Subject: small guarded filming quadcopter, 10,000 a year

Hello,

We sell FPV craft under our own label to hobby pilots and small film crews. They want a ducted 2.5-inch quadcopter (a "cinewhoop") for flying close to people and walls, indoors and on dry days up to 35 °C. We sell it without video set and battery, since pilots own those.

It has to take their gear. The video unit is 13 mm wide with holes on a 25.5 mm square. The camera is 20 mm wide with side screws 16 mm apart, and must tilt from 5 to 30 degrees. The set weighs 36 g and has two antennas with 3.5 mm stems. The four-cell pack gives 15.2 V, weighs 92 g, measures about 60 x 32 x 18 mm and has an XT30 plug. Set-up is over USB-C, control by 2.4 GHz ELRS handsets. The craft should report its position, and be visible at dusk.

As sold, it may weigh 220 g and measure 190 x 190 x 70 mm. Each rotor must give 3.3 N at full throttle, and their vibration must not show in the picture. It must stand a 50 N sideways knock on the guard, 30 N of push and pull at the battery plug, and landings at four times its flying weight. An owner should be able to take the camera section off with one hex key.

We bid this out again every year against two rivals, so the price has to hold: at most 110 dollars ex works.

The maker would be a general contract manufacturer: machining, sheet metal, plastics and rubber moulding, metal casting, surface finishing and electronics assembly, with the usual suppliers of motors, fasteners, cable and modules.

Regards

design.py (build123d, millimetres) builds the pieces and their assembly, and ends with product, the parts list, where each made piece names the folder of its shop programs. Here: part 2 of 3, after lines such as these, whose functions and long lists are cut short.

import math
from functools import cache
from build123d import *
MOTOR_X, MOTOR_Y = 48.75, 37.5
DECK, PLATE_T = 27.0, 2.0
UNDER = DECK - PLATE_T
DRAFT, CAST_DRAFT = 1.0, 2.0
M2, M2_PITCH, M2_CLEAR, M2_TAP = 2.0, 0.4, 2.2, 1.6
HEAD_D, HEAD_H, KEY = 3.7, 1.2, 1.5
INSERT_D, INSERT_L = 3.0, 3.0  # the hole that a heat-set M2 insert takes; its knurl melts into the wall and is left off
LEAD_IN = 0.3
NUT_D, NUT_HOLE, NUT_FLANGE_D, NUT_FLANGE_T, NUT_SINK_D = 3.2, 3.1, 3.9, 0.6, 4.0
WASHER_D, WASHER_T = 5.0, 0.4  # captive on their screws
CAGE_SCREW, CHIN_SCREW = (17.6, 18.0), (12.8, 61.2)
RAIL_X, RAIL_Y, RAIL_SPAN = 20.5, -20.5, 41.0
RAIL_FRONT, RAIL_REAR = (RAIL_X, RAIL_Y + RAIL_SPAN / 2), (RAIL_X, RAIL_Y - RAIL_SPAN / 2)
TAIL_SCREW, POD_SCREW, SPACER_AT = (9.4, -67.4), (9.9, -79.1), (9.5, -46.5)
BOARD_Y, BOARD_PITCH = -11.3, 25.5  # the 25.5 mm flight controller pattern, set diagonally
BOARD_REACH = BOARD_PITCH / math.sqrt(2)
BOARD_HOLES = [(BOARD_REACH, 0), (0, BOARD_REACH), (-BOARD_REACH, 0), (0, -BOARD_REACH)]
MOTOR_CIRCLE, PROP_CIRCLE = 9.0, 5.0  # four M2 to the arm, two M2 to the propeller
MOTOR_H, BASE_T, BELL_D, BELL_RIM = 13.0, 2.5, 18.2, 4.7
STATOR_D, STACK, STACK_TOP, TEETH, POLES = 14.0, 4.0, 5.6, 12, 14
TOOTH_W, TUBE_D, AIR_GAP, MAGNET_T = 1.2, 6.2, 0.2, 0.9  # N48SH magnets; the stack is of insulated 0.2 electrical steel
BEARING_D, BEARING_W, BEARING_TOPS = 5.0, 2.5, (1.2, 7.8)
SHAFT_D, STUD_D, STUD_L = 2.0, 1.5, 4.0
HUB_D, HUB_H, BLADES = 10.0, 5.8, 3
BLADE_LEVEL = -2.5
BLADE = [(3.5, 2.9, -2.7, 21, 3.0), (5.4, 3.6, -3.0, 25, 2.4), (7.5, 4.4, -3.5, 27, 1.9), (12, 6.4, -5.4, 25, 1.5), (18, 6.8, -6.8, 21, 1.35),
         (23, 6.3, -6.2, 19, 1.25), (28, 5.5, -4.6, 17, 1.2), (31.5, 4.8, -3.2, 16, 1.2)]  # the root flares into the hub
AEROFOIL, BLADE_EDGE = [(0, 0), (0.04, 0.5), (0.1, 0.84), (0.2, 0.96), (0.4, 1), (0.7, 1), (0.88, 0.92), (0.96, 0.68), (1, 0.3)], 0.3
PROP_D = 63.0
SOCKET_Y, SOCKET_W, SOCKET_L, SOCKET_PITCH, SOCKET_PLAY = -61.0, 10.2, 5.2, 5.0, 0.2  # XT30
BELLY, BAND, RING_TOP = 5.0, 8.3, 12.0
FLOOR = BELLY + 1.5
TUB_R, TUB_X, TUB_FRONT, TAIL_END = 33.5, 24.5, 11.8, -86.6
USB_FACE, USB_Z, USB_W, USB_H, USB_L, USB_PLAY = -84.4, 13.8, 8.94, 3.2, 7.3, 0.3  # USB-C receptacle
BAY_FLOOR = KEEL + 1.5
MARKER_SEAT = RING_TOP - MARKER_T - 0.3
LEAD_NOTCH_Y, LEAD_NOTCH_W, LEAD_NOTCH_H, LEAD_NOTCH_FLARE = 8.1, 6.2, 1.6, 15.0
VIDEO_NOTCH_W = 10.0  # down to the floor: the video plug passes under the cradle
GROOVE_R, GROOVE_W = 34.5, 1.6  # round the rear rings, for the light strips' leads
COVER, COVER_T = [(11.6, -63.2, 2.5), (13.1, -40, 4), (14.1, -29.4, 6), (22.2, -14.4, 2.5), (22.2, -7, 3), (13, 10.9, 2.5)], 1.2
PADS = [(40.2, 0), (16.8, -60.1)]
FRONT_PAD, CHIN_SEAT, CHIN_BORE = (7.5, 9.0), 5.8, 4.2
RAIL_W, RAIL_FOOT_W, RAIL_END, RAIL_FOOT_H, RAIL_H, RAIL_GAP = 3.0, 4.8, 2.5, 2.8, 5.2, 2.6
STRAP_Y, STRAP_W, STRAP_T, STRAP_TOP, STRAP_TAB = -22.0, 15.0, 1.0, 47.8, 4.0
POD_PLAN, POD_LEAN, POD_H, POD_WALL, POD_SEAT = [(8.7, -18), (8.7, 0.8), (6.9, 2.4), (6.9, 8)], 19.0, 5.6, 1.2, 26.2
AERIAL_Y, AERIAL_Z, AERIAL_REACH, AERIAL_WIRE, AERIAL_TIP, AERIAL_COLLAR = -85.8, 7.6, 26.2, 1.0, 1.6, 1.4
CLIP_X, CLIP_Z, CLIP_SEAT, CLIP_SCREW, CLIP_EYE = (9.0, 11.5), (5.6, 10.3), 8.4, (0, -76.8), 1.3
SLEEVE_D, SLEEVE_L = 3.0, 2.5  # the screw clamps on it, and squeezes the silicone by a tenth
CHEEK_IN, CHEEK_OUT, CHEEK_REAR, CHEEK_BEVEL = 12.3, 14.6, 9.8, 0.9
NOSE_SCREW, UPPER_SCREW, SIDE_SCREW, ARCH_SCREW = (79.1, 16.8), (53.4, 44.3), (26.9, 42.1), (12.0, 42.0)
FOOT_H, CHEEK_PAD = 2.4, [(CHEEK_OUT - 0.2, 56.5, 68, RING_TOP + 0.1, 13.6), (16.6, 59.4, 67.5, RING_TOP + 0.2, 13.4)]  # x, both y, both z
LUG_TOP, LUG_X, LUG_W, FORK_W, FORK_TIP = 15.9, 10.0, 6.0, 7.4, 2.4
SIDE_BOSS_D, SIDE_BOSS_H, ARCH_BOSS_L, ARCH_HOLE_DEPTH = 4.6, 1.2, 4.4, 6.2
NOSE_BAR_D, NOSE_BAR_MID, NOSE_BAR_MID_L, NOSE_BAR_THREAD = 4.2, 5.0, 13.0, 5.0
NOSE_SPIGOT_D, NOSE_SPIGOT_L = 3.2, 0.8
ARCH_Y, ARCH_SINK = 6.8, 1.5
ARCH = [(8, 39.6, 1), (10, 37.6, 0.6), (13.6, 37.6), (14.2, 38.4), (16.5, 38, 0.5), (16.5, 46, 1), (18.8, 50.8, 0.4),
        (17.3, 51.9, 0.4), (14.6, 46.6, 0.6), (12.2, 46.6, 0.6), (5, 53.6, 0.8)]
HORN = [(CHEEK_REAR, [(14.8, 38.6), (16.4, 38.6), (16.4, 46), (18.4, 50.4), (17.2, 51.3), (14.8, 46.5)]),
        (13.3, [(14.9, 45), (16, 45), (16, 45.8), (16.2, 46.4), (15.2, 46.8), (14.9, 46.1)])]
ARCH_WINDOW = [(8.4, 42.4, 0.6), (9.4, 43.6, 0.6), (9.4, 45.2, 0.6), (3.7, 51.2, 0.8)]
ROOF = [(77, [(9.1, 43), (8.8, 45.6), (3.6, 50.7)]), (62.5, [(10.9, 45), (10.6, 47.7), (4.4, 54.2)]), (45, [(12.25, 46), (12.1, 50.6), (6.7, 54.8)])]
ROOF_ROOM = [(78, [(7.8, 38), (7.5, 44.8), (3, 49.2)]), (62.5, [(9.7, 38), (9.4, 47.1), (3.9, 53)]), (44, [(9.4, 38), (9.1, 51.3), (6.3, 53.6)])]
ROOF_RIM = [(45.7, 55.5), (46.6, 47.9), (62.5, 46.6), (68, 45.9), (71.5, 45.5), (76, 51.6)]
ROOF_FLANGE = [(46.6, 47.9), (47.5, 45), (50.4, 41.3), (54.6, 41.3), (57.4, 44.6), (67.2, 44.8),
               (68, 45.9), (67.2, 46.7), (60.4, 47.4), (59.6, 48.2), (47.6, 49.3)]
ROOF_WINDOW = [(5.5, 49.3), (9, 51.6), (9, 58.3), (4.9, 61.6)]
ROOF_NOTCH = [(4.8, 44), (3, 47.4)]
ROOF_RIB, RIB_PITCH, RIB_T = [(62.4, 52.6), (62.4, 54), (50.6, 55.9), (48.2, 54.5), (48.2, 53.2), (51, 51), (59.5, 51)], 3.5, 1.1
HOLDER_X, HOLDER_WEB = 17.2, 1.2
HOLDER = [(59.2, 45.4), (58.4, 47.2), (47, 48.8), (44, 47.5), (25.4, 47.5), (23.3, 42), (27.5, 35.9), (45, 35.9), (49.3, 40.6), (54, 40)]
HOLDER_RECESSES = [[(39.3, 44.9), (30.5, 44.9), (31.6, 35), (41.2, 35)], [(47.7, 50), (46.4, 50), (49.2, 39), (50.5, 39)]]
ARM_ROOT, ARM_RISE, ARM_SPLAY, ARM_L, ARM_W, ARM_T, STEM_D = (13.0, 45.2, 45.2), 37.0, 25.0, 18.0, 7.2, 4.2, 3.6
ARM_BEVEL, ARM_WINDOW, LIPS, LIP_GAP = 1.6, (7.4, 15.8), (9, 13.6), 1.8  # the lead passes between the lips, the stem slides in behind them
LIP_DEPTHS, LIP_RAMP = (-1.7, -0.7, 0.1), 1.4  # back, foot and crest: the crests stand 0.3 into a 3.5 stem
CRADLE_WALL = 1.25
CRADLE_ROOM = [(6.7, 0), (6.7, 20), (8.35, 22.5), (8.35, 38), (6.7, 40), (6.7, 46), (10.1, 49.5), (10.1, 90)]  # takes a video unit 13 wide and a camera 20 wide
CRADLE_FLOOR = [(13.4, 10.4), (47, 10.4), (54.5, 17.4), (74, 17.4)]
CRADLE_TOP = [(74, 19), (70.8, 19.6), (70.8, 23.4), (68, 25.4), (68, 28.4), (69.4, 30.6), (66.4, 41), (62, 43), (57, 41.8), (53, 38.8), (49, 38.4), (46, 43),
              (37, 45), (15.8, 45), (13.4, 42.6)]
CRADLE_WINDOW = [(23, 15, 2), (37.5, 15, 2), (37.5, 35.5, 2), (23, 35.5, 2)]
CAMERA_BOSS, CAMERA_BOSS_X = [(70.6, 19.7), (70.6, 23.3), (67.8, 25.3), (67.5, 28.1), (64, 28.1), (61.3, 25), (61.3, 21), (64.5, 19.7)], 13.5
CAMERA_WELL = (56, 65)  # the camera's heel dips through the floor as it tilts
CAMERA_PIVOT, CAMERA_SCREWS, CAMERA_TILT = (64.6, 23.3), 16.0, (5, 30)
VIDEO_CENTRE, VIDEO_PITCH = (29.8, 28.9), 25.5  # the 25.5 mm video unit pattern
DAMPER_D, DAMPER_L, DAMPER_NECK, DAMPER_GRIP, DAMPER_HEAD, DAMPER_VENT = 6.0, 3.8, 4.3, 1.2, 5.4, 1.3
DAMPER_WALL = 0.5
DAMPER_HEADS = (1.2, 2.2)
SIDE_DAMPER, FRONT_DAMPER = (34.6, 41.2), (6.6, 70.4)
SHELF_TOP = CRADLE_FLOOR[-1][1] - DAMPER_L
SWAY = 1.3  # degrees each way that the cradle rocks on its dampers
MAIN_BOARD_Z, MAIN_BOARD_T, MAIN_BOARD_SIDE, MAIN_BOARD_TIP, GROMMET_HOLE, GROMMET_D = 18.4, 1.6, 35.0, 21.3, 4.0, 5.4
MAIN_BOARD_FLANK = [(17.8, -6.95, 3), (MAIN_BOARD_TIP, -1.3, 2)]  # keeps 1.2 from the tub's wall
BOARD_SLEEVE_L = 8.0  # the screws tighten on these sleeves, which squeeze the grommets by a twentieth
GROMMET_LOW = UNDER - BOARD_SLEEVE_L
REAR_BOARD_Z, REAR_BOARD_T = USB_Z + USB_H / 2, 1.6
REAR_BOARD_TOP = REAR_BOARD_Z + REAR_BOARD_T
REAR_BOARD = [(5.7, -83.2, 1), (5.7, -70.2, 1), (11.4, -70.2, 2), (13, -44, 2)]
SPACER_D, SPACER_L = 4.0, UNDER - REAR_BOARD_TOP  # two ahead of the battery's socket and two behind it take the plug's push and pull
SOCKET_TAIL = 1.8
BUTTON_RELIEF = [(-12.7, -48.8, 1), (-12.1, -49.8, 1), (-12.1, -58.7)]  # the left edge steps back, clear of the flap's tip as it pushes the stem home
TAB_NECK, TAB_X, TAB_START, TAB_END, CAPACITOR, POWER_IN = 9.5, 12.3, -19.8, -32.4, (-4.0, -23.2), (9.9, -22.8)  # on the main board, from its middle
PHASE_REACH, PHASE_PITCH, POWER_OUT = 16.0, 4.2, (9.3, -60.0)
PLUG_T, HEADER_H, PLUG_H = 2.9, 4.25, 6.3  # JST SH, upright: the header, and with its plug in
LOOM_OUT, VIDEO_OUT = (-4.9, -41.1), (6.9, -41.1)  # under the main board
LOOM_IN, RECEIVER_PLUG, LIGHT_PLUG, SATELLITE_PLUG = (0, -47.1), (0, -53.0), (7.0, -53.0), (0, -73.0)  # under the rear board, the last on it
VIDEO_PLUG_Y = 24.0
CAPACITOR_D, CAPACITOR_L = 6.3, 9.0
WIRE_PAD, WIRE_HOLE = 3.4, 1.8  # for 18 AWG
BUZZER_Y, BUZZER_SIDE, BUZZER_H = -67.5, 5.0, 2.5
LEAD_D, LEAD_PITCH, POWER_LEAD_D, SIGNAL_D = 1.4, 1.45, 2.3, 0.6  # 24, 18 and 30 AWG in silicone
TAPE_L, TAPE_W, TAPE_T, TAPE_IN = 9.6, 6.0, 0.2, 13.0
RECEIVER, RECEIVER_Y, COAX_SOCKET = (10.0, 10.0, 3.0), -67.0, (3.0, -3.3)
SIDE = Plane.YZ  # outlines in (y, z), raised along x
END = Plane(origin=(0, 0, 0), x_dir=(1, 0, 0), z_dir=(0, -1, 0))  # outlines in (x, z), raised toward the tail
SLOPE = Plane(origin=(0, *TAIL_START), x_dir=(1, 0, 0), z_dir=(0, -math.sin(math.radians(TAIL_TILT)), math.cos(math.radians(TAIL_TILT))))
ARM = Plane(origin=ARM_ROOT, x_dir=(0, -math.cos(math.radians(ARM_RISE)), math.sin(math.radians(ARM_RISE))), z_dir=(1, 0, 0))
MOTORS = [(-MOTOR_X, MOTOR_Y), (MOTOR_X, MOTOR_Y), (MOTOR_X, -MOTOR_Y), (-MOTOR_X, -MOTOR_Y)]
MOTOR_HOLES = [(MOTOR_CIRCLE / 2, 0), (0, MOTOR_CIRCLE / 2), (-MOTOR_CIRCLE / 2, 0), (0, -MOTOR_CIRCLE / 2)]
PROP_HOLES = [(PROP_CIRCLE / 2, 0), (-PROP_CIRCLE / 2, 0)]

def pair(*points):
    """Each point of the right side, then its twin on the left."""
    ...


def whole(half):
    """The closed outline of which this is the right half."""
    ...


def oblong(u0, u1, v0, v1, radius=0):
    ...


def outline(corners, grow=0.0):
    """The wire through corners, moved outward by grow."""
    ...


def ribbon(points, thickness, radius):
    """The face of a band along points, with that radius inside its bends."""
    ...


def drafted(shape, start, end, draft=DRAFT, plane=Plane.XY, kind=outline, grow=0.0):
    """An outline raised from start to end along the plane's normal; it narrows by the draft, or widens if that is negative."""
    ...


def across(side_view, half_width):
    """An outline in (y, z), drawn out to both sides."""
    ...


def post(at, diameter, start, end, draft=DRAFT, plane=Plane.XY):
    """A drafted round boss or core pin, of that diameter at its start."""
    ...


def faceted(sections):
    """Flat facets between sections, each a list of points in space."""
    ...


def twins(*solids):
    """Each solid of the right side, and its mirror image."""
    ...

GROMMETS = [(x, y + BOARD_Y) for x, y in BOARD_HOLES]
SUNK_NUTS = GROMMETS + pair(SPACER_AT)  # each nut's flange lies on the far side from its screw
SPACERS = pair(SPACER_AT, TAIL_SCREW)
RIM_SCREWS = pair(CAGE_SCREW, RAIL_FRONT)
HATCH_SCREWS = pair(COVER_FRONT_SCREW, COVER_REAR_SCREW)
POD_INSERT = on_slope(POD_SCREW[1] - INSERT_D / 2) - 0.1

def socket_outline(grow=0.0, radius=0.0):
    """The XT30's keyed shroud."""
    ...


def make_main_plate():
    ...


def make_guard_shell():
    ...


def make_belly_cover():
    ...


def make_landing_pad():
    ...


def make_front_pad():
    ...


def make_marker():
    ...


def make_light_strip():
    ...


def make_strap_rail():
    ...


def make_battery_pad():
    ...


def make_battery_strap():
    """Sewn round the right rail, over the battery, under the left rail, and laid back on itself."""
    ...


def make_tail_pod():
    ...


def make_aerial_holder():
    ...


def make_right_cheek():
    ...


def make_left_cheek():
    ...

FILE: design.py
def make_nose_bar():
    with BuildPart() as bar:
        with BuildSketch(Plane.XZ):
            end, step, spigot = CHEEK_IN + NOSE_SPIGOT_L, NOSE_BAR_MID_L / 2, NOSE_SPIGOT_D / 2
            half = [(M2 / 2, end - NOSE_BAR_THREAD - 1.5), (M2 / 2, end), (spigot - LEAD_IN, end), (spigot, end - LEAD_IN), (spigot, CHEEK_IN),
                    (NOSE_BAR_D / 2, CHEEK_IN), (NOSE_BAR_D / 2, step + 0.8), (NOSE_BAR_MID / 2, step)]
            half = [(0, half[0][1] - 0.5), *half]
            Polygon(*half, *[(r, -z) for r, z in reversed(half)], align=None)
        revolve()
    return bar.part


def make_rear_arch():
    with BuildPart() as arch:
        add(drafted(whole(ARCH), -CHEEK_REAR, -ARCH_Y, CAST_DRAFT, END))
        add(drafted(whole(ARCH_WINDOW), -CHEEK_REAR, -ARCH_Y, -3, END), mode=Mode.SUBTRACT)
        # the horns reach forward outside the cheeks
        add(twins(faceted([[(x, y, z) for x, z in section] for y, section in HORN])))
        add(twins(post(ARCH_SCREW, HEAD_D + 0.4, -ARCH_Y - ARCH_SINK, 1 - ARCH_Y, -3, END),
                  post(ARCH_SCREW, M2_CLEAR + 0.3, -CHEEK_REAR, -ARCH_Y, -3, END)), mode=Mode.SUBTRACT)
    return arch.part


def roof(stations):
    return faceted([[(x, y, z) for x, z in whole(half)] for y, half in stations])


def under_canopy():
    """All that lies under the canopy's rim and beyond its ends."""
    return across([(20, ROOF_RIM[0][1]), *ROOF_RIM, (100, ROOF_RIM[-1][1]), (100, 20), (20, 20)], 40)


def make_canopy():
    with BuildPart() as canopy:
        add(roof(ROOF) - under_canopy())
        add(across(ROOF_FLANGE, CHEEK_IN - 0.02))
        add(roof(ROOF_ROOM), mode=Mode.SUBTRACT)
        add([drafted(whole(opening), 46, 58, -1) for opening in (ROOF_WINDOW, ROOF_NOTCH)], mode=Mode.SUBTRACT)
        for x in (-RIB_PITCH, 0, RIB_PITCH):
            blade = oblong(x - RIB_T / 2, x + RIB_T / 2, 40, 70)
            add(across(ROOF_RIB, 9) & (drafted(blade, 53.2, 57) + drafted(blade, 53.2, 50)))
        add(post(UPPER_SCREW, INSERT_D, -15, 15, 0, SIDE), mode=Mode.SUBTRACT)
    return canopy.part


def arm_layer(inner, outer):
    """The layer of an antenna holder's arm between two depths; it leans outward by the splay."""
    lean = math.tan(math.radians(ARM_SPLAY))
    return faceted([[ARM.from_local_coords((s, v, depth + s * lean)) for s, depth in ((-4, inner), (30, inner), (30, outer), (-4, outer))]
                    for v in (-ARM_W / 2 - 1, ARM_W / 2 + 1)])


def along_arm(section, start):
    """A section (across, depth), drawn out from start to beyond the arm's tip."""
    lean = math.tan(math.radians(ARM_SPLAY))
    plane = Plane(ARM.from_local_coords((start, 0, start * lean)), x_dir=ARM.y_dir, z_dir=ARM.x_dir)
    return Solid.extrude(Face(plane * outline(section)), (ARM.x_dir + ARM.z_dir * lean) * (ARM_L + 4 - start))


def stem_groove():
    """The channel for the video antenna's stem, open to the inside."""
    r = STEM_D / 2
    return along_arm(whole([(r + 0.3, -4), (r, ARM_T - 1.2, r - 0.2)]), 1)


def arm_window():
    """The window in the arm's back, down to the lips, whose crests have a ramp at each end."""
    lean, (_, foot, crest) = math.tan(math.radians(ARM_SPLAY)), LIP_DEPTHS
    floor = [(0, foot), (LIPS[0], foot), (LIPS[0] + LIP_RAMP, crest), (LIPS[1] - LIP_RAMP, crest), (LIPS[1], foot), (ARM_L, foot), (ARM_L, 9), (0, 9)]
    over_lips = faceted([[ARM.from_local_coords((s, v, depth + s * lean)) for s, depth in floor] for v in (-ARM_W, ARM_W)])
    return drafted(oblong(*ARM_WINDOW, -STEM_D / 2 - 0.25, STEM_D / 2 + 0.25, 0.8), 2, 18, -DRAFT, ARM) & over_lips

@cache
def make_right_antenna_holder():
    half = ARM_W / 2
    with BuildPart() as holder:
        add(drafted(HOLDER, CHEEK_OUT, HOLDER_X, 6, SIDE))
        add([drafted(recess, CHEEK_OUT + HOLDER_WEB, HOLDER_X + 1, -8, SIDE) for recess in HOLDER_RECESSES], mode=Mode.SUBTRACT)
        shape = [(-1, -half + 0.6), (0, -half), (ARM_L + 2.4, -half + 0.5), (ARM_L + 2.8, -half + 2), (ARM_L - 0.8, half - 0.3), (0, half), (-2, half - 1.2)]
        add(drafted(shape, CHEEK_OUT - ARM_ROOT[0], 18, DRAFT, ARM) & along_arm(whole([(half + 0.1, 0), (half + 0.1, ARM_T - ARM_BEVEL), (half - ARM_BEVEL, ARM_T)]), -4))
        add(drafted(oblong(35.8, 39.4, HOLDER[3][1] - 1, HOLDER[3][1]), CHEEK_OUT, HOLDER_X - 0.3, 0, SIDE))  # fills the nook under the arm
        add(stem_groove(), mode=Mode.SUBTRACT)
        add([drafted(oblong(*LIPS, side * LIP_GAP / 2, side * (half - 0.5)), 0, 9, 0, ARM) & arm_layer(LIP_DEPTHS[0], 0.3) for side in (1, -1)])
        add(arm_window(), mode=Mode.SUBTRACT)
        add([post(at, M2_CLEAR, CHEEK_IN, HOLDER_X + 1, 0, SIDE) for at in (UPPER_SCREW, SIDE_SCREW)], mode=Mode.SUBTRACT)
        add(post(SIDE_DAMPER, DAMPER_HEAD + 0.6, CHEEK_OUT, HOLDER_X + 1, -3, SIDE), mode=Mode.SUBTRACT)
    return holder.part


def make_left_antenna_holder():
    with BuildPart() as holder:
        add(make_right_antenna_holder())
        mirror(about=Plane.YZ, mode=Mode.REPLACE)
    return holder.part


def cradle_room():
    """Between the cradle's walls."""
    return drafted(whole(CRADLE_ROOM), 60, -5, 0.55, grow=0.42)


def over_cradle_floor(lift):
    return across([(0, CRADLE_FLOOR[0][1] + lift), *[(y - 0.4 * lift, z + lift) for y, z in CRADLE_FLOOR[1:-1]],
                   (90, CRADLE_FLOOR[-1][1] + lift), (90, 70), (0, 70)], 30)


@cache
def make_cradle():
    side = CRADLE_FLOOR + CRADLE_TOP
    with BuildPart() as cradle:
        add(drafted(whole(CRADLE_ROOM), 0, 50, 0, grow=CRADLE_WALL))
        add(across(side, 6.4).fuse(*twins(drafted(side, 6.4, 15, DRAFT, SIDE))), mode=Mode.INTERSECT)
        add(twins(drafted(CAMERA_BOSS, CRADLE_ROOM[-1][0] + 0.5, CAMERA_BOSS_X, 2, SIDE)))
        add(cradle_room() & over_cradle_floor(DAMPER_GRIP).fuse(across(oblong(*CAMERA_WELL, 0, 30), 20)), mode=Mode.SUBTRACT)
        add(twins(drafted(CRADLE_WINDOW, 6, 14, -DRAFT, SIDE)), mode=Mode.SUBTRACT)
        with BuildSketch(SIDE):
            with Locations(VIDEO_CENTRE), GridLocations(VIDEO_PITCH, VIDEO_PITCH, 2, 2):
                Circle(M2_CLEAR / 2)
            with Locations(CAMERA_PIVOT):
                Circle(M2_CLEAR / 2)
            with Locations(SIDE_DAMPER):
                Circle(DAMPER_NECK / 2)
            with BuildLine(mode=Mode.PRIVATE):  # the camera's upper screws set its tilt in this slot
                arc = CenterArc(CAMERA_PIVOT, CAMERA_SCREWS, 90 + CAMERA_TILT[0], CAMERA_TILT[1] - CAMERA_TILT[0])
            SlotArc(arc, M2_CLEAR)
        extrude(amount=15, both=True, mode=Mode.SUBTRACT)
        with BuildSketch():  # floor: two dampers, the video lead and cooling air
            with Locations(*pair(FRONT_DAMPER)):
                Circle(DAMPER_NECK / 2)
            with Locations((0, 22), (0, 37)):
                RectangleRounded(VIDEO_NOTCH_W, 11, 2)
        extrude(amount=20, mode=Mode.SUBTRACT)
    return cradle.part


def damper_room():
    """The hollow of a damper: it is open at the short head, and has a vent in the long one."""
    bore, low, high = DAMPER_NECK / 2 - DAMPER_WALL, -DAMPER_GRIP - DAMPER_HEADS[0], DAMPER_L + DAMPER_GRIP + DAMPER_HEADS[1]
    with BuildPart() as room:
        with BuildSketch(Plane.XZ):
            with BuildLine():
                Polyline((bore, 0.3), (bore, low), (0, low), (0, high), (DAMPER_VENT / 2, high), (DAMPER_VENT / 2, high - 0.6), (bore, high - 1), (bore, DAMPER_L - 0.3))
                ThreePointArc((bore, DAMPER_L - 0.3), (DAMPER_D / 2 - DAMPER_WALL, DAMPER_L / 2), (bore, 0.3))
            make_face()
        revolve()
    return room.part


def make_damper():
    """A thin-walled ball with a neck and a head at each end; the short head lies below z = 0. The hollow heads fold to pass their holes."""
    neck, head, ball = DAMPER_NECK / 2, DAMPER_HEAD / 2, DAMPER_D / 2
    low, high, shoulder = -DAMPER_GRIP - DAMPER_HEADS[0], DAMPER_L + DAMPER_GRIP + DAMPER_HEADS[1], neck + LEAD_IN
    with BuildPart() as damper:
        with BuildSketch(Plane.XZ):
            with BuildLine():
                Polyline((shoulder, 0), (neck, 0), (neck, -DAMPER_GRIP), (head, -DAMPER_GRIP), (head, -DAMPER_GRIP - 0.4), (neck, low), (0, low), (0, high),
                         (neck, high), (head, high - 0.7), (head, DAMPER_L + DAMPER_GRIP), (neck, DAMPER_L + DAMPER_GRIP), (neck, DAMPER_L), (shoulder, DAMPER_L))
                ThreePointArc((shoulder, DAMPER_L), (ball, DAMPER_L / 2), (shoulder, 0))
            make_face()
        revolve()
        add(damper_room(), mode=Mode.SUBTRACT)
    return damper.part


# Rotors

def blade_line(station, share):
    """A point on a blade's cambered middle line, from the trailing edge (0) to the leading edge (1)."""
    radius, leading, trailing, angle, _ = station
    x = trailing + (leading - trailing) * share
    return Vector(x, radius, BLADE_LEVEL + x * math.tan(math.radians(angle)) + 0.14 * (leading - trailing) * share * (1 - share))


def blade_section(station):
    shares = [share for share, _ in AEROFOIL]
    halves = [Vector(0, 0, BLADE_EDGE + (station[4] - BLADE_EDGE) * swell) / 2 for _, swell in AEROFOIL]
    upper, lower = ([blade_line(station, s) + half * side for s, half in zip(shares, halves)] for side in (1, -1))
    nose, tail = (0.6 * half.Z / (station[1] - station[2]) for half in (halves[-1], halves[0]))
    return Wire([Edge.make_spline(upper, parameters=shares), Edge.make_three_point_arc(upper[-1], blade_line(station, 1 + nose), lower[-1]),
                 Edge.make_spline(lower[::-1], parameters=shares), Edge.make_three_point_arc(lower[0], blade_line(station, -tail), upper[0])])


@cache
def make_clockwise_propeller():
    """It hangs from z = 0 and turns clockwise, seen from above."""
    with BuildPart() as propeller:
        blade = Solid.make_loft([blade_section(station) for station in BLADE])
        with PolarLocations(0, BLADES):
            add(blade)
        Cylinder(PROP_D / 2, 30, mode=Mode.INTERSECT)
        add([post((0, 0), HUB_D, BLADE_LEVEL, 0), post((0, 0), HUB_D, BLADE_LEVEL, -HUB_H)])
        with Locations(*PROP_HOLES):
            Hole(M2_CLEAR / 2)
        Hole(STUD_D / 2 + 0.02)
    return propeller.part


def make_anticlockwise_propeller():
    with BuildPart() as propeller:
        add(make_clockwise_propeller())
        mirror(about=Plane.YZ, mode=Mode.REPLACE)
    return propeller.part


def make_motor_base():
    with BuildPart() as base:
        with BuildSketch():
            SlotCenterToCenter(MOTOR_CIRCLE, 3.6)
            SlotCenterToCenter(MOTOR_CIRCLE, 3.6, rotation=90)
            Circle(TUBE_D / 2 + 0.6)
        extrude(amount=-BASE_T)
        add(post((0, 0), TUBE_D, 0, -BEARING_TOPS[1] - BEARING_W, 0))
        with Locations(*MOTOR_HOLES):
            Hole(M2 / 2, BASE_T)
        CounterBoreHole(BEARING_D / 2 - 0.5, BEARING_D / 2, BEARING_TOPS[0] + BEARING_W)
        add(post((0, 0), BEARING_D, -BEARING_TOPS[1], -MOTOR_H, 0), mode=Mode.SUBTRACT)
    return base.part


def make_motor_stator():
    with BuildPart() as stator:
        with BuildSketch(Plane.XY.offset(-STACK_TOP)):
            Circle(STATOR_D / 2)
            Circle(STATOR_D / 2 - 0.45, mode=Mode.SUBTRACT)
            with PolarLocations(STATOR_D / 2, TEETH, 180 / TEETH):
                Rectangle(2, 0.8, mode=Mode.SUBTRACT)
            with PolarLocations(STATOR_D / 2 - 1.9, TEETH):
                Rectangle(3.4, TOOTH_W)
            Circle(TUBE_D / 2 + 0.8)
            Circle(TUBE_D / 2, mode=Mode.SUBTRACT)
        extrude(amount=-STACK)
    return stator.part


def make_motor_winding():
    """Twelve coils and the ring of wire that links them."""
    root, tip, crown = TUBE_D / 2 + 0.9, STATOR_D / 2 - 0.6, 1.0
    with BuildPart() as coil:
        with BuildSketch(Plane.YZ.offset(root)):
            with Locations((0, -STACK_TOP - STACK / 2)):
                RectangleRounded(2, STACK + 2 * crown, 0.8)
                Rectangle(TOOTH_W, STACK, mode=Mode.SUBTRACT)
        extrude(amount=tip - root)
    with BuildPart() as winding:
        with PolarLocations(0, TEETH):
            add(coil.part)
        add(post((0, 0), 2 * root + 0.4, 0.1 - STACK_TOP, 0.5 - STACK_TOP, 0) - post((0, 0), 2 * root - 0.5, 0, -MOTOR_H, 0))
    return winding.part


def make_motor_bell():
    bore, cap = STATOR_D / 2 + AIR_GAP + MAGNET_T, STACK_TOP + STACK + 1.3
    with BuildPart() as bell:
        with BuildSketch(Plane.XZ):
            Polygon((bore, -BELL_RIM), (BELL_D / 2 - 0.15, -BELL_RIM), (BELL_D / 2, -BELL_RIM - 0.15),
                    (BELL_D / 2, -11.6), (BELL_D / 2 - 0.5, -12.1), (4.4, -12.5), (4, -MOTOR_H),
                    (SHAFT_D / 2, -MOTOR_H), (SHAFT_D / 2, 0.5 - cap), (1.4, 0.5 - cap), (1.4, 0.3 - cap),
                    (3.8, 0.3 - cap), (4.2, -cap - 0.3), (bore, -cap), align=None)
        revolve()
        with BuildSketch(Plane.XY.offset(-MOTOR_H)):
            with PolarLocations(6.2, 6, 30):
                RectangleRounded(2.6, 4, 1)
            with Locations(*PROP_HOLES):
                Circle(M2 / 2)
        extrude(amount=3, mode=Mode.SUBTRACT)
    return bell.part


def make_motor_magnets():
    inner = STATOR_D / 2 + AIR_GAP
    with BuildPart() as magnets:
        with BuildSketch(Plane.XY.offset(0.4 - STACK_TOP)):
            Circle(inner + MAGNET_T)
            Circle(inner, mode=Mode.SUBTRACT)
            with PolarLocations(inner, POLES):
                Rectangle(2 * MAGNET_T - 0.4, 0.6, mode=Mode.SUBTRACT)
        extrude(amount=-STACK - 0.8)
    return magnets.part


def make_motor_shaft():
    with BuildPart() as shaft:
        with BuildSketch(Plane.XZ):
            Polygon((0, -0.2), (1.7, -0.2), (1.7, 0.05 - BEARING_TOPS[0]), (SHAFT_D / 2, 0.05 - BEARING_TOPS[0]),
                    (SHAFT_D / 2, 0.2 - MOTOR_H), (STUD_D / 2, 0.2 - MOTOR_H),
                    (STUD_D / 2, 0.2 - MOTOR_H - STUD_L), (STUD_D / 2 - 0.2, -MOTOR_H - STUD_L), (0, -MOTOR_H - STUD_L), align=None)
        revolve()
    return shaft.part


def make_motor_bearing():
    with BuildPart() as bearing:
        Cylinder(BEARING_D / 2, BEARING_W, align=(Align.CENTER, Align.CENTER, Align.MAX))
        Hole(SHAFT_D / 2 + 0.015)
        for z in (-0.15, -BEARING_W):
            with BuildSketch(Plane.XY.offset(z)):
                Circle(BEARING_D / 2 - 0.4)
                Circle(SHAFT_D / 2 + 0.45, mode=Mode.SUBTRACT)
            extrude(amount=0.15, mode=Mode.SUBTRACT)
    return bearing.part


# Boards and what hangs on them

def main_board_outline():
    cut = MAIN_BOARD_SIDE / math.sqrt(2) - MAIN_BOARD_TIP
    return whole([(TAB_X, TAB_END, 1), (TAB_X, TAB_START, 1.5), (TAB_NECK, TAB_START, 1), (TAB_NECK, TAB_NECK - cut - MAIN_BOARD_TIP, 1.5), *MAIN_BOARD_FLANK,
                  (MAIN_BOARD_TIP, cut, 2), (cut, MAIN_BOARD_TIP, 2)])


def make_main_board():
    with BuildPart() as board:
        with BuildSketch():
            add(Face(outline(main_board_outline())))
            with Locations(*BOARD_HOLES):
                Circle(GROMMET_HOLE / 2, mode=Mode.SUBTRACT)
            with Locations(*pair(POWER_IN)):
                Circle(WIRE_HOLE / 2, mode=Mode.SUBTRACT)
        extrude(amount=MAIN_BOARD_T)
    return board.part


SOCKET_PINS = pair((SOCKET_PITCH / 2, SOCKET_Y))


def rear_board_outline():
    corners, past_left_front = whole(REAR_BOARD), len(REAR_BOARD) + 1
    return corners[:past_left_front] + BUTTON_RELIEF + corners[past_left_front:]


def make_rear_board():
    with BuildPart() as board:
        with BuildSketch():
            add(Face(outline(rear_board_outline())))
            with Locations(*SPACERS):
                Circle(M2_CLEAR / 2, mode=Mode.SUBTRACT)
            with Locations(*SOCKET_PINS):
                Circle(SOCKET_TAIL / 2 + 0.1, mode=Mode.SUBTRACT)
            with Locations(*pair(POWER_OUT)):
                Circle(WIRE_HOLE / 2, mode=Mode.SUBTRACT)
        extrude(amount=REAR_BOARD_T)
    return board.part


def make_grommet():
    bore, neck, rim = SLEEVE_D / 2, GROMMET_HOLE / 2, GROMMET_D / 2
    with BuildPart() as grommet:
        with BuildSketch(Plane.XZ):
            Polygon((bore, GROMMET_LOW), (rim - 0.3, GROMMET_LOW), (rim, MAIN_BOARD_Z), (neck, MAIN_BOARD_Z), (neck, MAIN_BOARD_Z + MAIN_BOARD_T),
                    (rim, MAIN_BOARD_Z + MAIN_BOARD_T), (rim - 0.4, UNDER), (bore, UNDER), align=None)
        revolve()
    return grommet.part


def make_socket_shroud():
    with BuildPart() as shroud:
        add(drafted(socket_outline(0, 0.7), REAR_BOARD_TOP, DECK, 0))
        add(drafted(socket_outline(-0.6, 0.3), DECK - 6, DECK, 0), mode=Mode.SUBTRACT)
        add([post(at, SOCKET_TAIL, REAR_BOARD_Z, DECK, 0) for at in SOCKET_PINS], mode=Mode.SUBTRACT)
    return shroud.part


def make_socket_pin():
    with BuildPart() as pin:
        add([post((0, 0), SOCKET_TAIL, REAR_BOARD_Z - 1, DECK - 6, 0), post((0, 0), 2, DECK - 6, DECK - 0.4, 0)])
        fillet(pin.edges().group_by(Axis.Z)[-1], 0.8)
        with Locations((0, 0, DECK)):
            Box(3, 0.2, 8, mode=Mode.SUBTRACT)
    return pin.part


def make_usb_socket():
    with BuildPart() as socket:
        with BuildSketch(END):
            RectangleRounded(USB_W, USB_H, 1.4)
        extrude(amount=-USB_L)
        with BuildSketch(END):
            RectangleRounded(USB_W - 0.6, USB_H - 0.6, 1.1)
            Rectangle(6.7, 0.7, mode=Mode.SUBTRACT)
        extrude(amount=-USB_L + 1.1, mode=Mode.SUBTRACT)
    return socket.part


def make_capacitor():
    with BuildPart() as can:
        Cylinder(CAPACITOR_D / 2, CAPACITOR_L)
        fillet(can.edges().filter_by(GeomType.CIRCLE), 0.5)
        with Locations((0, 0, CAPACITOR_L / 2 - 1.8)):
            Torus(CAPACITOR_D / 2 + 0.3, 0.6, mode=Mode.SUBTRACT)
    return can.part


def make_buzzer():
    with BuildPart() as buzzer:
        Box(BUZZER_SIDE, BUZZER_SIDE, BUZZER_H, align=(Align.CENTER, Align.CENTER, Align.MIN))
        chamfer(buzzer.edges().filter_by(Axis.Z), 0.6)
        with Locations((0, 0, BUZZER_H)):
            Hole(0.5, 1.2)
    return buzzer.part


def make_receiver():
    width, length, height = RECEIVER
    with BuildPart() as receiver:
        Box(width, length, 1.2, align=(Align.CENTER, Align.CENTER, Align.MIN))
        with Locations((0, 0.5, 1.2)):
            Box(width - 2, length / 2, height - 1.2, align=(Align.CENTER, Align.CENTER, Align.MIN))
        add(post(COAX_SOCKET, 2, 1.2, height + 0.6, 0))  # U.FL socket, with the antenna's plug on it
    return receiver.part


def make_satellite_module():
    """Ceramic patch, board and shield, hanging from z = 0."""
    with BuildPart() as module:
        for side, top, height in ((10, 0, 2.5), (12, -2.5, 0.8), (9, -3.3, 1.6)):
            with BuildSketch(Plane.XY.offset(top)):
                RectangleRounded(side, side, 0.8)
            extrude(amount=-height)
    return module.part


def make_aerial():
    wire, tip, collar = AERIAL_WIRE / 2, AERIAL_TIP / 2, AERIAL_COLLAR / 2
    with BuildPart() as aerial:
        with BuildSketch():
            with BuildLine():
                Polyline((8.8, 1), (8.8, collar), (12.2, collar), (12.4, wire), (16.6, wire), (17.2, tip), (AERIAL_REACH - 0.4, tip), (AERIAL_REACH, wire),
                         (AERIAL_REACH, 0), (0, 0), (0, 2.4))
                TangentArc((0, 2.4), (8.8, 1), tangent=(1, 0))
            make_face()
            mirror(about=Plane.YZ)
        revolve(axis=Axis.X)
        add(post((0, 0), 3.2, 0, -4, 0, END))
    return aerial.part


def make_connector(pins):
    """A JST SH header standing on z = 0, with its keyed plug in."""
    with BuildPart() as connector:
        for width, low, high in ((pins + 2, 0, HEADER_H), (pins + 1, HEADER_H, PLUG_H - 0.8), (pins + 2, PLUG_H - 0.8, PLUG_H)):
            with BuildSketch(Plane.XY.offset(low)):
                Rectangle(width, PLUG_T)
            extrude(amount=high - low)
    return connector.part


def make_video_plug():
    with BuildPart() as plug:
        Box(8, 4.4, 2.8, align=(Align.CENTER, Align.CENTER, Align.MIN))
        with Locations((0, 1.8, 0)):
            Box(9, 0.8, 2.8, align=(Align.CENTER, Align.CENTER, Align.MIN))
    return plug.part


# Fasteners

def make_screw(length, socket_head=False):
    with BuildPart() as screw:
        with BuildSketch(Plane.XZ):
            with BuildLine():
                shank = [(0, -length), (M2 / 2 - 0.25, -length), (M2 / 2, 0.25 - length), (M2 / 2, 0)]
                if socket_head:
                    Polyline((0, M2), *shank, (1.9, 0), (1.9, M2 - 0.2), (1.7, M2), close=True)
                else:
                    Polyline((1.1, HEAD_H), (0, HEAD_H), *shank, (HEAD_D / 2, 0), (HEAD_D / 2, 0.3))
                    RadiusArc((HEAD_D / 2, 0.3), (1.1, HEAD_H), -1.1)
            make_face()
        revolve()
        with BuildSketch(Plane.XY.offset(M2 if socket_head else HEAD_H)):
            RegularPolygon(KEY / 2, 6, major_radius=False)
        extrude(amount=-0.9, mode=Mode.SUBTRACT)
    return screw.part


def make_washer_screw(length):
    """Its origin is the underside of the captive washer."""
    with BuildPart() as screw:
        with Locations((0, 0, WASHER_T)):
            add(make_screw(length))
        Cylinder(WASHER_D / 2, WASHER_T, align=(Align.CENTER, Align.CENTER, Align.MIN))
    return screw.part


def make_insert():
    with BuildPart() as insert:
        Cylinder(INSERT_D / 2, INSERT_L, align=(Align.CENTER, Align.CENTER, Align.MAX))
        Hole(M2 / 2)
    return insert.part


def make_press_nut():
    with BuildPart() as nut:
        Cylinder(NUT_D / 2, PLATE_T - NUT_FLANGE_T, align=(Align.CENTER, Align.CENTER, Align.MIN))
        chamfer(nut.edges().group_by(Axis.Z)[-1], LEAD_IN)
        Cylinder(NUT_FLANGE_D / 2, NUT_FLANGE_T, align=(Align.CENTER, Align.CENTER, Align.MAX))
        Hole(M2 / 2)
    return nut.part


def make_ring(diameter, length):
    """A spacer or sleeve for an M2 screw."""
    with BuildPart() as ring:
        Cylinder(diameter / 2, length, align=(Align.CENTER, Align.CENTER, Align.MIN))
        Hole(M2_CLEAR / 2)
    return ring.part


def make_lead_tape():
    """Holds a motor's three leads against the underside of its arm."""
    loop, skin = 1.5 * LEAD_PITCH + TAPE_T / 2, -TAPE_T / 2
    half = [(loop, skin - LEAD_D - 0.1), (loop + 0.5, skin), (TAPE_L / 2, skin)]
    with BuildPart() as tape:
        with BuildSketch(END):
            add(ribbon([(-x, z) for x, z in reversed(half)] + half, TAPE_T, 0.2))
        extrude(amount=TAPE_W / 2, both=True)
    return tape.part


# Wiring

def phase_pad(motor, phase):
    """Where a motor's lead is soldered, from the main board's middle: three pads under the edge that faces the motor."""
    out = Vector(math.copysign(1, motor[0]), math.copysign(1, motor[1])).normalized()
    return out * PHASE_REACH + Vector(out.X, -out.Y) * (phase * PHASE_PITCH)


def lead(diameter, finish, points):
    points = [Vector(p) for p in points]
    ways = [(b - a).normalized() for a, b in zip(points, points[1:])]
    return {"d": diameter, "finish": finish,
            "through": [["frame", tuple(p), tuple((a + b).normalized())] for p, a, b in zip(points, ways[:1] + ways, ways + ways[-1:])]}


def loom(wires, step, points):
    """Signal wires side by side, one step apart."""
    return [lead(SIGNAL_D, "black silicone", [Vector(p) + Vector(step) * (k - (wires - 1) / 2) for p in points]) for k in range(wires)]


def motor_lead(motor, phase):
    """From the winding, under the arm and its tape, through the tub's notch, and round the main board's edge to a pad on its free underside."""
    sx, sy = math.copysign(1, motor[0]), math.copysign(1, motor[1])
    pad, high, low = phase_pad((1, sy), phase) + Vector(0, BOARD_Y), UNDER - LEAD_D / 2 - 0.05, MAIN_BOARD_Z - LEAD_D / 2
    lane = -phase * LEAD_PITCH * sy
    spread = lambda x, y, angle=45: (x - lane * math.sin(math.radians(angle)), y + lane * math.cos(math.radians(angle)))
    inward = lambda way: spread(MOTOR_X - way, MOTOR_Y - way)
    arm = [(*inward(3.9), UNDER - BELL_RIM + 0.8), (*inward(6.2), UNDER - 2.2), (*inward(TAPE_IN - 4.5), high - 0.2), (*inward(TAPE_IN - 2.2), high),
           (*inward(TAPE_IN + 3.5), high), (*spread(29.8, 14.6, 70), high), (*spread(27.6, 9.8), high),
           (TUB_X, LEAD_NOTCH_Y + lane, high)]
    if sy > 0:
        inside = [(21.6 - lane * 0.3, 8 + lane, high - 0.1), (18.4 - lane * 0.5, 6.6 + lane * 1.1, high - 1.4),
                  (16.2 - lane * 0.7, 4.6 + lane * 1.5, MAIN_BOARD_Z + 1.4), (pad.X + 1.7, pad.Y + 2, low - 0.1)]
    else:
        round_grommet = lambda angle: (BOARD_REACH + (5 - lane) * math.cos(math.radians(angle)), BOARD_Y + (5 - lane) * math.sin(math.radians(angle)), high)
        run = 11.9 + lane
        inside = [(21.6, -7.3 - lane, high), *map(round_grommet, (90, 135, 180)), (run + 0.4, -19, high), (run, -24, high - 0.1), (run, -28.5, high - 0.8),
                  (run, -30.2, high - 3.7), (0.85 * run + 0.15 * pad.X, -28.8, low + 0.1), (0.2 * run + 0.8 * pad.X, 0.7 * pad.Y - 8.2, low - 0.3)]
    points = [(x, y * sy, z) for x, y, z in arm] + inside + [(pad.X, pad.Y, low)]
    return lead(LEAD_D, "black silicone", [(x * sx, y, z) for x, y, z in points])


def light_leads(side):
    """Along the groove, round a loop over the hatch that lets the plug be drawn, and up to it."""
    groove = GROOVE_R + GROOVE_W / 2
    arc = [(MOTOR_X - groove * math.cos(math.radians(a)), -MOTOR_Y - groove * math.sin(math.radians(a)), FLOOR + 0.4) for a in (74, 62, 50, 38)]
    (x, y), end = LIGHT_PLUG, REAR_BOARD_Z - PLUG_H
    points = [*arc, (16.6, -53.4, FLOOR + 0.4), (13, -52.2, FLOOR + 0.6), (10.8, -50.4, FLOOR + 0.6), (9.8, -47.8, FLOOR + 0.4), (7.9, -46.6, FLOOR),
              (6.2, -48, FLOOR - 0.4), (6.4, y + 2.2, FLOOR - 0.3), (x - 0.1, y + 0.4, end - 1.5), (x, y, end)]
    return loom(2, (side * 0.5, 0, 0.5), [(x * side, y, z) for x, y, z in points])


def battery_lead(side, finish):
    """A bow under the boards, outside the plugs, between their through holes."""
    start, end = BOARD_Y + POWER_IN[1], POWER_OUT[1]
    bow = [(POWER_IN[0], start, MAIN_BOARD_Z), (10.2, start - 0.3, 15.4), (11, start - 2.6, 11), (11.3, start - 7.5, 9.2), (11, end + 7, 9.3),
           (10.2, end + 2.2, 11.2), (POWER_OUT[0], end, REAR_BOARD_Z)]
    return lead(POWER_LEAD_D, finish, [(side * x, y, z) for x, y, z in bow])


def female(start, end):
    return {"male": False, "d": M2, "pitch": M2_PITCH, "from": start, "to": end}


def locking_screw(length, head="button head", washer=0.0):
    return {"bought": f"{head} screw M2 x {length}, 1.5 hexagon socket, with nylon locking patch" + " and captive washer" * bool(washer), "material": "steel",
            "finish": "nickel steel", "grams": round(0.07 + 0.021 * length + 0.12 * washer, 2),
            "threads": [{"male": True, "d": M2, "pitch": M2_PITCH, "from": [0, 0, 0], "to": [0, 0, washer - length]}]}


def connector_pair(pins):
    return {"bought": f"JST SH 1.0 upright header with its plug, {pins} pins", "material": "PA6", "finish": "white plastic", "grams": round(0.04 + 0.025 * pins, 2)}


def cheek_threads(side):
    return [female([side * (CHEEK_IN - SIDE_BOSS_H), *SIDE_SCREW], [side * CHEEK_OUT, *SIDE_SCREW]),
            female([side * CHIN_SCREW[0], CHIN_SCREW[1], RING_TOP], [side * CHIN_SCREW[0], CHIN_SCREW[1], LUG_TOP]),
            female([side * ARCH_SCREW[0], CHEEK_REAR, ARCH_SCREW[1]], [side * ARCH_SCREW[0], CHEEK_REAR + ARCH_BOSS_L, ARCH_SCREW[1]])]


def copies(name, *numbers):
    """Name-1 to Name-n for one number; for several, just those."""
    return [f"{name}-{k}" for k in (range(1, numbers[0] + 1) if len(numbers) == 1 else numbers)]


if __name__ == "__main__":
    screw = {length: make_screw(length) for length in (4, 5, 6, 8, 16)}
    washer_screw, connector = {length: make_washer_screw(length) for length in (6, 10, 12)}, {pins: make_connector(pins) for pins in (2, 4, 6, 10)}
    socket_screw, insert, nut, grommet, damper = make_screw(10, True), make_insert(), make_press_nut(), make_grommet(), make_damper()
    spacer, board_sleeve, tape = make_ring(SPACER_D, SPACER_L), make_ring(SLEEVE_D, BOARD_SLEEVE_L), make_lead_tape()
    base, stator, winding, bearing = make_motor_base(), make_motor_stator(), make_motor_winding(), make_motor_bearing()
    bell, magnets, shaft = make_motor_bell(), make_motor_magnets(), make_motor_shaft()
    clockwise, anticlockwise = make_clockwise_propeller(), make_anticlockwise_propeller()
    rail, battery_pad, landing_pad, front_pad = make_strap_rail(), make_battery_pad(), make_landing_pad(), make_front_pad()
    marker, strip, pin = make_marker(), make_light_strip(), make_socket_pin()
    mounts, seat = [Pos(x, y, UNDER) for x, y in MOTORS], UNDER - MOTOR_H
    both_ways, upward = [Rot(0, 0, 0), Rot(0, 0, 180)], Rot(180, 0, 0)
    outward = lambda x, at: [Pos(side * x, *at) * Rot(0, side * 90, 0) for side in (1, -1)]
    assembly = Compound(children=[
        Location() * make_guard_shell(),  # Guard shell-1
        Pos(0, 0, UNDER) * make_main_plate(),  # Main plate-1
        Pos(0, 0, BELLY) * make_belly_cover(),  # Belly cover-1
        *[Pos(x, y) * landing_pad for x, y in pair(*PADS)],  # Landing pad
        *[Pos(x, y) * front_pad for x, y in pair(CHIN_SCREW)],  # Front pad
        *[turn * Pos(0, 0, MARKER_SEAT) * marker for turn in both_ways],  # Marker

        *[turn * strip for turn in both_ways],  # Light strip
        *[Pos(x, y, DECK) * rail for x, y in pair((RAIL_X, RAIL_Y))],  # Strap rail
        *[Pos(0, RAIL_Y, DECK) * turn * battery_pad for turn in both_ways],  # Battery pad
        Pos(0, STRAP_Y, 0) * make_battery_strap(),  # Battery strap-1
        Location() * make_tail_pod(),  # Tail pod-1
        Location() * make_aerial_holder(),  # Aerial holder-1
        Pos(0, AERIAL_Y, AERIAL_Z) * make_aerial(),  # Receiver aerial-1
        Location() * make_right_cheek(),  # Right cheek-1
        Location() * make_left_cheek(),  # Left cheek-1
        Pos(0, *NOSE_SCREW) * Rot(0, 90, 0) * make_nose_bar(),  # Nose bar-1
        Location() * make_rear_arch(),  # Rear arch-1
        Location() * make_canopy(),  # Canopy-1
        Location() * make_right_antenna_holder(),  # Right antenna holder-1
        Location() * make_left_antenna_holder(),  # Left antenna holder-1
        Location() * make_cradle(),  # Cradle-1
        *[place * damper for place in outward(CHEEK_OUT - DAMPER_GRIP - DAMPER_L, SIDE_DAMPER)],  # Damper
        *[Pos(x, y, SHELF_TOP + DAMPER_L) * upward * damper for x, y in pair(FRONT_DAMPER)],  # Damper
        *[mount * base for mount in mounts],  # Motor base
        *[mount * stator for mount in mounts],  # Motor stator
        *[mount * winding for mount in mounts],  # Motor winding
        *[mount * Pos(0, 0, -top) * bearing for mount in mounts for top in BEARING_TOPS],  # Motor bearing
        *[mount * bell for mount in mounts],  # Motor bell
        *[mount * magnets for mount in mounts],  # Motor magnets
        *[mount * shaft for mount in mounts],  # Motor shaft
        *[Pos(x, y, seat) * clockwise for x, y in MOTORS[::2]],  # Clockwise propeller
        *[Pos(x, y, seat) * anticlockwise for x, y in MOTORS[1::2]],  # Anticlockwise propeller
        Pos(0, BOARD_Y, MAIN_BOARD_Z) * make_main_board(),  # Main board-1
        Pos(0, 0, REAR_BOARD_Z) * make_rear_board(),  # Rear board-1
        *[Pos(x, y) * grommet for x, y in GROMMETS],  # Grommet
        *[Pos(x, y, GROMMET_LOW) * board_sleeve for x, y in GROMMETS],  # Board sleeve
        Pos(CAPACITOR[0], BOARD_Y + CAPACITOR[1], MAIN_BOARD_Z - CAPACITOR_L / 2) * make_capacitor(),  # Capacitor-1
        Location() * make_socket_shroud(),  # Battery socket-1
        *[Pos(x, y) * pin for x, y in SOCKET_PINS],  # Battery socket pin
        Pos(0, USB_FACE, USB_Z) * make_usb_socket(),  # USB socket-1
        Pos(0, BUZZER_Y, REAR_BOARD_TOP) * make_buzzer(),  # Buzzer-1
        Pos(*LOOM_OUT, MAIN_BOARD_Z) * upward * connector[10],  # Loom connector-1
        Pos(*LOOM_IN, REAR_BOARD_Z) * upward * connector[10],  # Loom connector-2
        Pos(*VIDEO_OUT, MAIN_BOARD_Z) * upward * connector[6],  # Video connector-1
        Pos(*RECEIVER_PLUG, REAR_BOARD_Z) * upward * connector[4],  # Module connector-1
        Pos(*SATELLITE_PLUG, REAR_BOARD_TOP) * connector[4],  # Module connector-2
        *[Pos(x, y, REAR_BOARD_Z) * upward * connector[2] for x, y in pair(LIGHT_PLUG)],  # Light connector
        Pos(0, RECEIVER_Y, FLOOR) * make_receiver(),  # Receiver-1
        SLOPE.location * Pos(0, -7, POD_H - POD_WALL) * make_satellite_module(),  # Satellite module-1
        Pos(0, VIDEO_PLUG_Y, BAY_FLOOR) * make_video_plug(),  # Video plug-1
        *[Pos(x, y, DECK - NUT_FLANGE_T) * upward * nut for x, y in SUNK_NUTS],  # Press nut
        *[Pos(x, y, UNDER) * nut for x, y in pair(RAIL_REAR)],  # Press nut
        *[Pos(x, y, REAR_BOARD_TOP) * spacer for x, y in SPACERS],  # Spacer
        Pos(*CLIP_SCREW, CLIP_SEAT - SLEEVE_L) * make_ring(SLEEVE_D, SLEEVE_L),  # Sleeve-1
        *[mount * Rot(0, 0, arm) * Pos(0, -TAPE_IN * math.sqrt(2)) * tape for mount, arm in zip(mounts, (45, -45, -135, 135))],  # Lead tape
        *[Pos(x, y, UNDER) * insert for x, y in RIM_SCREWS],  # Insert
        *[Pos(x, y, REAR_BOARD_Z) * insert for x, y in pair(TAIL_SCREW)],  # Insert
        *[Pos(x, y, POD_INSERT) * insert for x, y in pair(POD_SCREW)],  # Insert
        *[Pos(x, y, BELLY) * upward * insert for x, y in HATCH_SCREWS],  # Insert
        Pos(*CLIP_SCREW, CLIP_SEAT) * upward * insert,  # Insert
        *[place * insert for place in outward(CHEEK_IN - 0.02, UPPER_SCREW)],  # Insert
        *[Pos(mx + x, my + y, DECK) * screw[4] for mx, my in MOTORS for x, y in MOTOR_HOLES],  # Motor screw
        *[Pos(mx + x, my + y, seat - HUB_H) * upward * screw[8] for mx, my in MOTORS for x, y in PROP_HOLES],  # Propeller screw
        *[Pos(x, y, GROMMET_LOW) * upward * washer_screw[10] for x, y in GROMMETS],  # Main board screw
        *[Pos(x, y, REAR_BOARD_Z) * upward * washer_screw[12] for x, y in pair(SPACER_AT)],  # Rear board screw
        *[Pos(x, y, DECK + RAIL_FOOT_H) * screw[8] for x, y in pair(RAIL_FRONT)],  # Front rail screw
        *[Pos(x, y, DECK + RAIL_FOOT_H) * screw[6] for x, y in pair(RAIL_REAR)],  # Rear rail screw
        *[Pos(x, y, DECK) * screw[16] for x, y in pair(TAIL_SCREW)],  # Tail screw
        *[Pos(x, y, POD_SEAT) * screw[6] for x, y in pair(POD_SCREW)],  # Pod screw
        *[Pos(x, y, BELLY - COVER_T) * upward * screw[4] for x, y in HATCH_SCREWS],  # Cover screw
        Pos(*CLIP_SCREW, CLIP_SEAT - SLEEVE_L) * upward * washer_screw[6],  # Aerial holder screw-1
        *[place * screw[6] for place in outward(CHEEK_OUT, NOSE_SCREW)],  # Nose screw
        *[place * screw[8] for place in outward(HOLDER_X, UPPER_SCREW)],  # Canopy screw
        *[place * screw[6] for place in outward(HOLDER_X, SIDE_SCREW)],  # Side screw
        *[Pos(x, ARCH_Y + ARCH_SINK, z) * Rot(90, 0, 0) * screw[5] for x, z in pair(ARCH_SCREW)],  # Arch screw
        *[Pos(x, y, DECK + FOOT_H) * socket_screw for x, y in pair(CAGE_SCREW)],  # Cage screw
        *[Pos(x, y, CHIN_SEAT) * upward * socket_screw for x, y in pair(CHIN_SCREW)],  # Cage screw
    ])

    UP, DOWN, RIGHT, LEFT, BACK = [0, 0, 1], [0, 0, -1], [1, 0, 0], [-1, 0, 0], [0, -1, 0]
    put = lambda names, way, travel: {"put": names, "from": way, "travel": travel}
    sides = lambda name, travel, first=1: [put([f"{name}-{first}"], RIGHT, travel), put([f"{name}-{first + 1}"], LEFT, travel)]
    rotors = ["front left rotor", "front right rotor", "rear right rotor", "rear left rotor"]
    propellers = ["Clockwise propeller-1", "Anticlockwise propeller-1", "Clockwise propeller-2", "Anticlockwise propeller-2"]
    turning = lambda k: [f"Motor {part}-{k}" for part in ("bell", "magnets", "shaft")]
    standing = lambda k: [f"Motor {part}-{k}" for part in ("base", "stator", "winding")] + copies("Motor bearing", 2 * k - 1, 2 * k)
    motor = {"bought": "brushless outrunner motor 1404, 4600 KV, 16.8 V 12 A, shaft 1.5"}
    socket = {"bought": "XT30 battery plug, male, upright board mount, 30 A"}
    black, metal = "#19191b plastic", "#26272a paint"
    main_plugs, rear_plugs = MAIN_BOARD_Z - PLUG_H, REAR_BOARD_Z - PLUG_H
    on_main_board = ["Capacitor-1", "Loom connector-1", "Video connector-1"]
    on_rear_board = ["Buzzer-1", "Module connector-2", *copies("Spacer", 4)]
    under_rear_board = ["USB socket-1", "Loom connector-2", "Module connector-1", *copies("Light connector", 2)]

    product = {
        "name": "Guarded 2.5-inch FPV filming quadcopter",
        "yearly": 10000,
        "pieces": {
            "Guard shell": {"folder": "guard_shell", "material": "PC", "finish": black},
            "Main plate": {"folder": "main_plate", "material": "aluminium 7075-T6", "finish": "black anodised"},
            "Belly cover": {"folder": "belly_cover", "material": "PC", "finish": black},
            "Landing pad": {"folder": "landing_pad", "material": "TPU", "finish": "black rubber"},
            "Front pad": {"folder": "front_pad", "material": "TPU", "finish": "black rubber"},
            "Marker": {"folder": "marker", "material": "PC", "finish": "#f47a28 plastic"},
            "Strap rail": {"folder": "strap_rail", "material": "aluminium 7075-T6", "finish": "black anodised"},
            "Battery pad": {"folder": "battery_pad", "material": "rubber EPDM", "finish": "black rubber"},
            "Tail pod": {"folder": "tail_pod", "material": "PC", "finish": black},
            "Aerial holder": {"folder": "aerial_holder", "material": "silicone", "finish": "black rubber"},
            "Right cheek": {"folder": "right_cheek", "material": "aluminium A380", "finish": metal, "threads": cheek_threads(1)},
            "Left cheek": {"folder": "left_cheek", "material": "aluminium A380", "finish": metal, "threads": cheek_threads(-1)},
            "Nose bar": {"folder": "nose_bar", "material": "aluminium 6061-T6", "finish": "black anodised"},
            "Rear arch": {"folder": "rear_arch", "material": "aluminium A380", "finish": metal},
            "Canopy": {"folder": "canopy", "material": "PA6-GF30", "finish": black},
            "Right antenna holder": {"folder": "right_antenna_holder", "material": "TPU", "finish": black},  # 64 Shore D
            "Left antenna holder": {"folder": "left_antenna_holder", "material": "TPU", "finish": black},
            "Cradle": {"folder": "cradle", "material": "PA6-GF30", "finish": black},
            "Damper": {"folder": "damper", "material": "silicone", "finish": "black rubber"},  # 30 Shore A
            "Clockwise propeller": {"folder": "clockwise_propeller", "material": "PC", "finish": "clear"},
            "Anticlockwise propeller": {"folder": "anticlockwise_propeller", "material": "PC", "finish": "clear"},
            "Main board": {"folder": "main_board", "material": "FR4", "finish": "black plastic"},
            "Rear board": {"folder": "rear_board", "material": "FR4", "finish": "black plastic"},
            "Motor base": {**motor, "material": "aluminium 7075", "finish": "black anodised", "grams": 0.7,
                           "threads": [female([x, y, 0], [x, y, -BASE_T]) for x, y in MOTOR_HOLES]},
            "Motor stator": {**motor, "material": "silicon steel", "finish": "#3f7a55 paint", "grams": 1.8},
            "Motor winding": {**motor, "material": "copper", "finish": "copper", "grams": 1.7},
            "Motor bearing": {**motor, "material": "bearing steel", "finish": "steel", "grams": 0.2},
            "Motor bell": {**motor, "material": "aluminium and steel", "finish": "black anodised", "grams": 2.7,
                           "threads": [female([x, y, -MOTOR_H], [x, y, 2.4 - MOTOR_H]) for x, y in PROP_HOLES]},
            "Motor magnets": {**motor, "material": "neodymium", "finish": "nickel", "grams": 1.8},
            "Motor shaft": {**motor, "material": "stainless steel", "finish": "steel", "grams": 0.4},
            "Light strip": {"bought": "flexible COB LED strip 2.7 wide, 12 V 1.5 W, self-adhesive",
                            "material": "silicone", "finish": "#6f9a45 plastic", "grams": 1.8},
            "Battery strap": {"bought": "hook-and-loop battery strap 15 x 150", "material": "fabric", "finish": "black fabric", "grams": 2.5},
            "Receiver aerial": {"bought": "2.4 GHz T antenna with U.FL lead", "material": "plastic", "finish": black, "grams": 1.0},
            "Receiver": {"bought": "2.4 GHz ELRS nano receiver module 10 x 10, 5 V 0.5 W", "finish": "black plastic", "grams": 0.5},
            "Satellite module": {"bought": "GNSS nano module with ceramic patch, 5 V 0.2 W", "finish": "#c9b79a plastic", "grams": 2.3},
            "Capacitor": {"bought": "low-ESR polymer capacitor 220 uF 25 V, 6.3 x 9", "material": "aluminium", "finish": "aluminium", "grams": 0.6},
            "Battery socket": {**socket, "material": "PA6", "finish": black, "grams": 0.4},
            "Battery socket pin": {**socket, "material": "brass", "finish": "gold", "grams": 0.25},
            "USB socket": {"bought": "USB-C receptacle, 16 pins, board mount", "material": "stainless steel", "finish": "steel", "grams": 0.5},
            "Buzzer": {"bought": "surface-mount magnetic buzzer 5 x 5 x 2.5, 5 V 100 mA", "finish": black, "grams": 0.1},
            "Video plug": {"bought": "SH 1.0 plug, 6 pins", "material": "PA6", "finish": "white plastic", "grams": 0.1},
            **{f"{name} connector": connector_pair(pins) for name, pins in (("Loom", 10), ("Video", 6), ("Module", 4), ("Light", 2))},
            "Grommet": {"bought": "flight controller damping grommet for a 4 mm hole, bore 3, 8.4 long", "material": "silicone", "finish": "black rubber", "grams": 0.11},
            "Board sleeve": {"bought": "round spacer for M2, 3 x 8", "material": "aluminium 6061-T6", "finish": "aluminium", "grams": 0.07},
            "Press nut": {"bought": "knurled press-fit nut M2, shank 3.2, flange 3.9", "material": "steel", "finish": "nickel steel",
                          "grams": 0.1, "threads": [female([0, 0, -NUT_FLANGE_T], [0, 0, PLATE_T - NUT_FLANGE_T])]},
            "Spacer": {"bought": "solder-on spacer for M2, 4 x 8, tinned", "material": "steel", "finish": "tin", "grams": 0.55},
            "Sleeve": {"bought": "round spacer for M2, 3 x 2.5", "material": "brass", "finish": "nickel", "grams": 0.07},
            "Lead tape": {"bought": "self-adhesive acetate cloth tape, 6 wide", "material": "fabric", "finish": "black fabric", "grams": 0.02},
            "Insert": {"bought": "INSERT M2x3"},
            "Cage screw": locking_screw(10, "socket head cap"),
            **{name: locking_screw(length, washer=WASHER_T) for name, length in {"Main board screw": 10, "Rear board screw": 12, "Aerial holder screw": 6}.items()},
            **{name: locking_screw(length) for name, length in {
                "Motor screw": 4, "Propeller screw": 8, "Front rail screw": 8, "Rear rail screw": 6, "Tail screw": 16, "Pod screw": 6, "Cover screw": 4,
                "Nose screw": 6, "Canopy screw": 8, "Side screw": 6, "Arch screw": 5}.items()},
        },
        "bodies": {"frame": ["Guard shell-1"], "cradle": ["Cradle-1"],
                   **{name: [*turning(k), propeller, *copies("Propeller screw", 2 * k - 1, 2 * k)]
                      for k, (name, propeller) in enumerate(zip(rotors, propellers), 1)}},
        "joins": [
            *[[name, "Main plate-1", "press"] for name in copies("Press nut", 8)],
            *[[name, "Guard shell-1", "press"] for name in copies("Insert", 13)],  # all inserts are melted in
            *[[name, "Canopy-1", "press"] for name in copies("Insert", 14, 15)],
            # all that is glued is self-adhesive or sits on double-sided tape, but for the pads' pegs
            *[[name, "Guard shell-1", "glue"] for name in copies("Landing pad", 4) + copies("Front pad", 2) + copies("Marker", 2) + copies("Light strip", 2)],
            ["Receiver-1", "Guard shell-1", "glue"],
            *[[name, "Main plate-1", "glue"] for name in copies("Battery pad", 2) + copies("Lead tape", 4)],
            ["Satellite module-1", "Tail pod-1", "glue"],
            ["Battery strap-1", "Strap rail-1", "tie"],  # a sewn loop round this rail, and hooks beyond the other
            ["Receiver aerial-1", "Aerial holder-1", "press"],
            *[[name, "Main board-1", "snap"] for name in copies("Grommet", 4)],  # grommets and dampers are pulled through until their heads spring out
            *[[name, cheek, "snap"] for name, cheek in zip(copies("Damper", 2), ["Right cheek-1", "Left cheek-1"])],
            *[[name, "Main board-1", "solder"] for name in on_main_board],
            *[[name, "Rear board-1", "solder"] for name in on_rear_board + under_rear_board + copies("Battery socket pin", 2)],
        ],
        # each axis points the way that its rotor turns
        "joints": [*[{"name": name, "type": "hinge", "on": "frame", "moves": name, "at": [x, y, UNDER], "axis": UP if x * y > 0 else DOWN}
                     for name, (x, y) in zip(rotors, MOTORS)],
                   # the cradle floats about 1 mm every way on four dampers
                   {"name": "suspension", "type": "hinge", "on": "frame", "moves": "cradle", "at": [0, *SIDE_DAMPER], "axis": RIGHT, "range": [-SWAY, SWAY]}],
        "springs": [{"copy": name, "from": ["frame", [*at, SHELF_TOP]], "to": ["cradle", [*at, SHELF_TOP + DAMPER_L]]}
                    for name, at in zip(copies("Damper", 3, 4), pair(FRONT_DAMPER))],
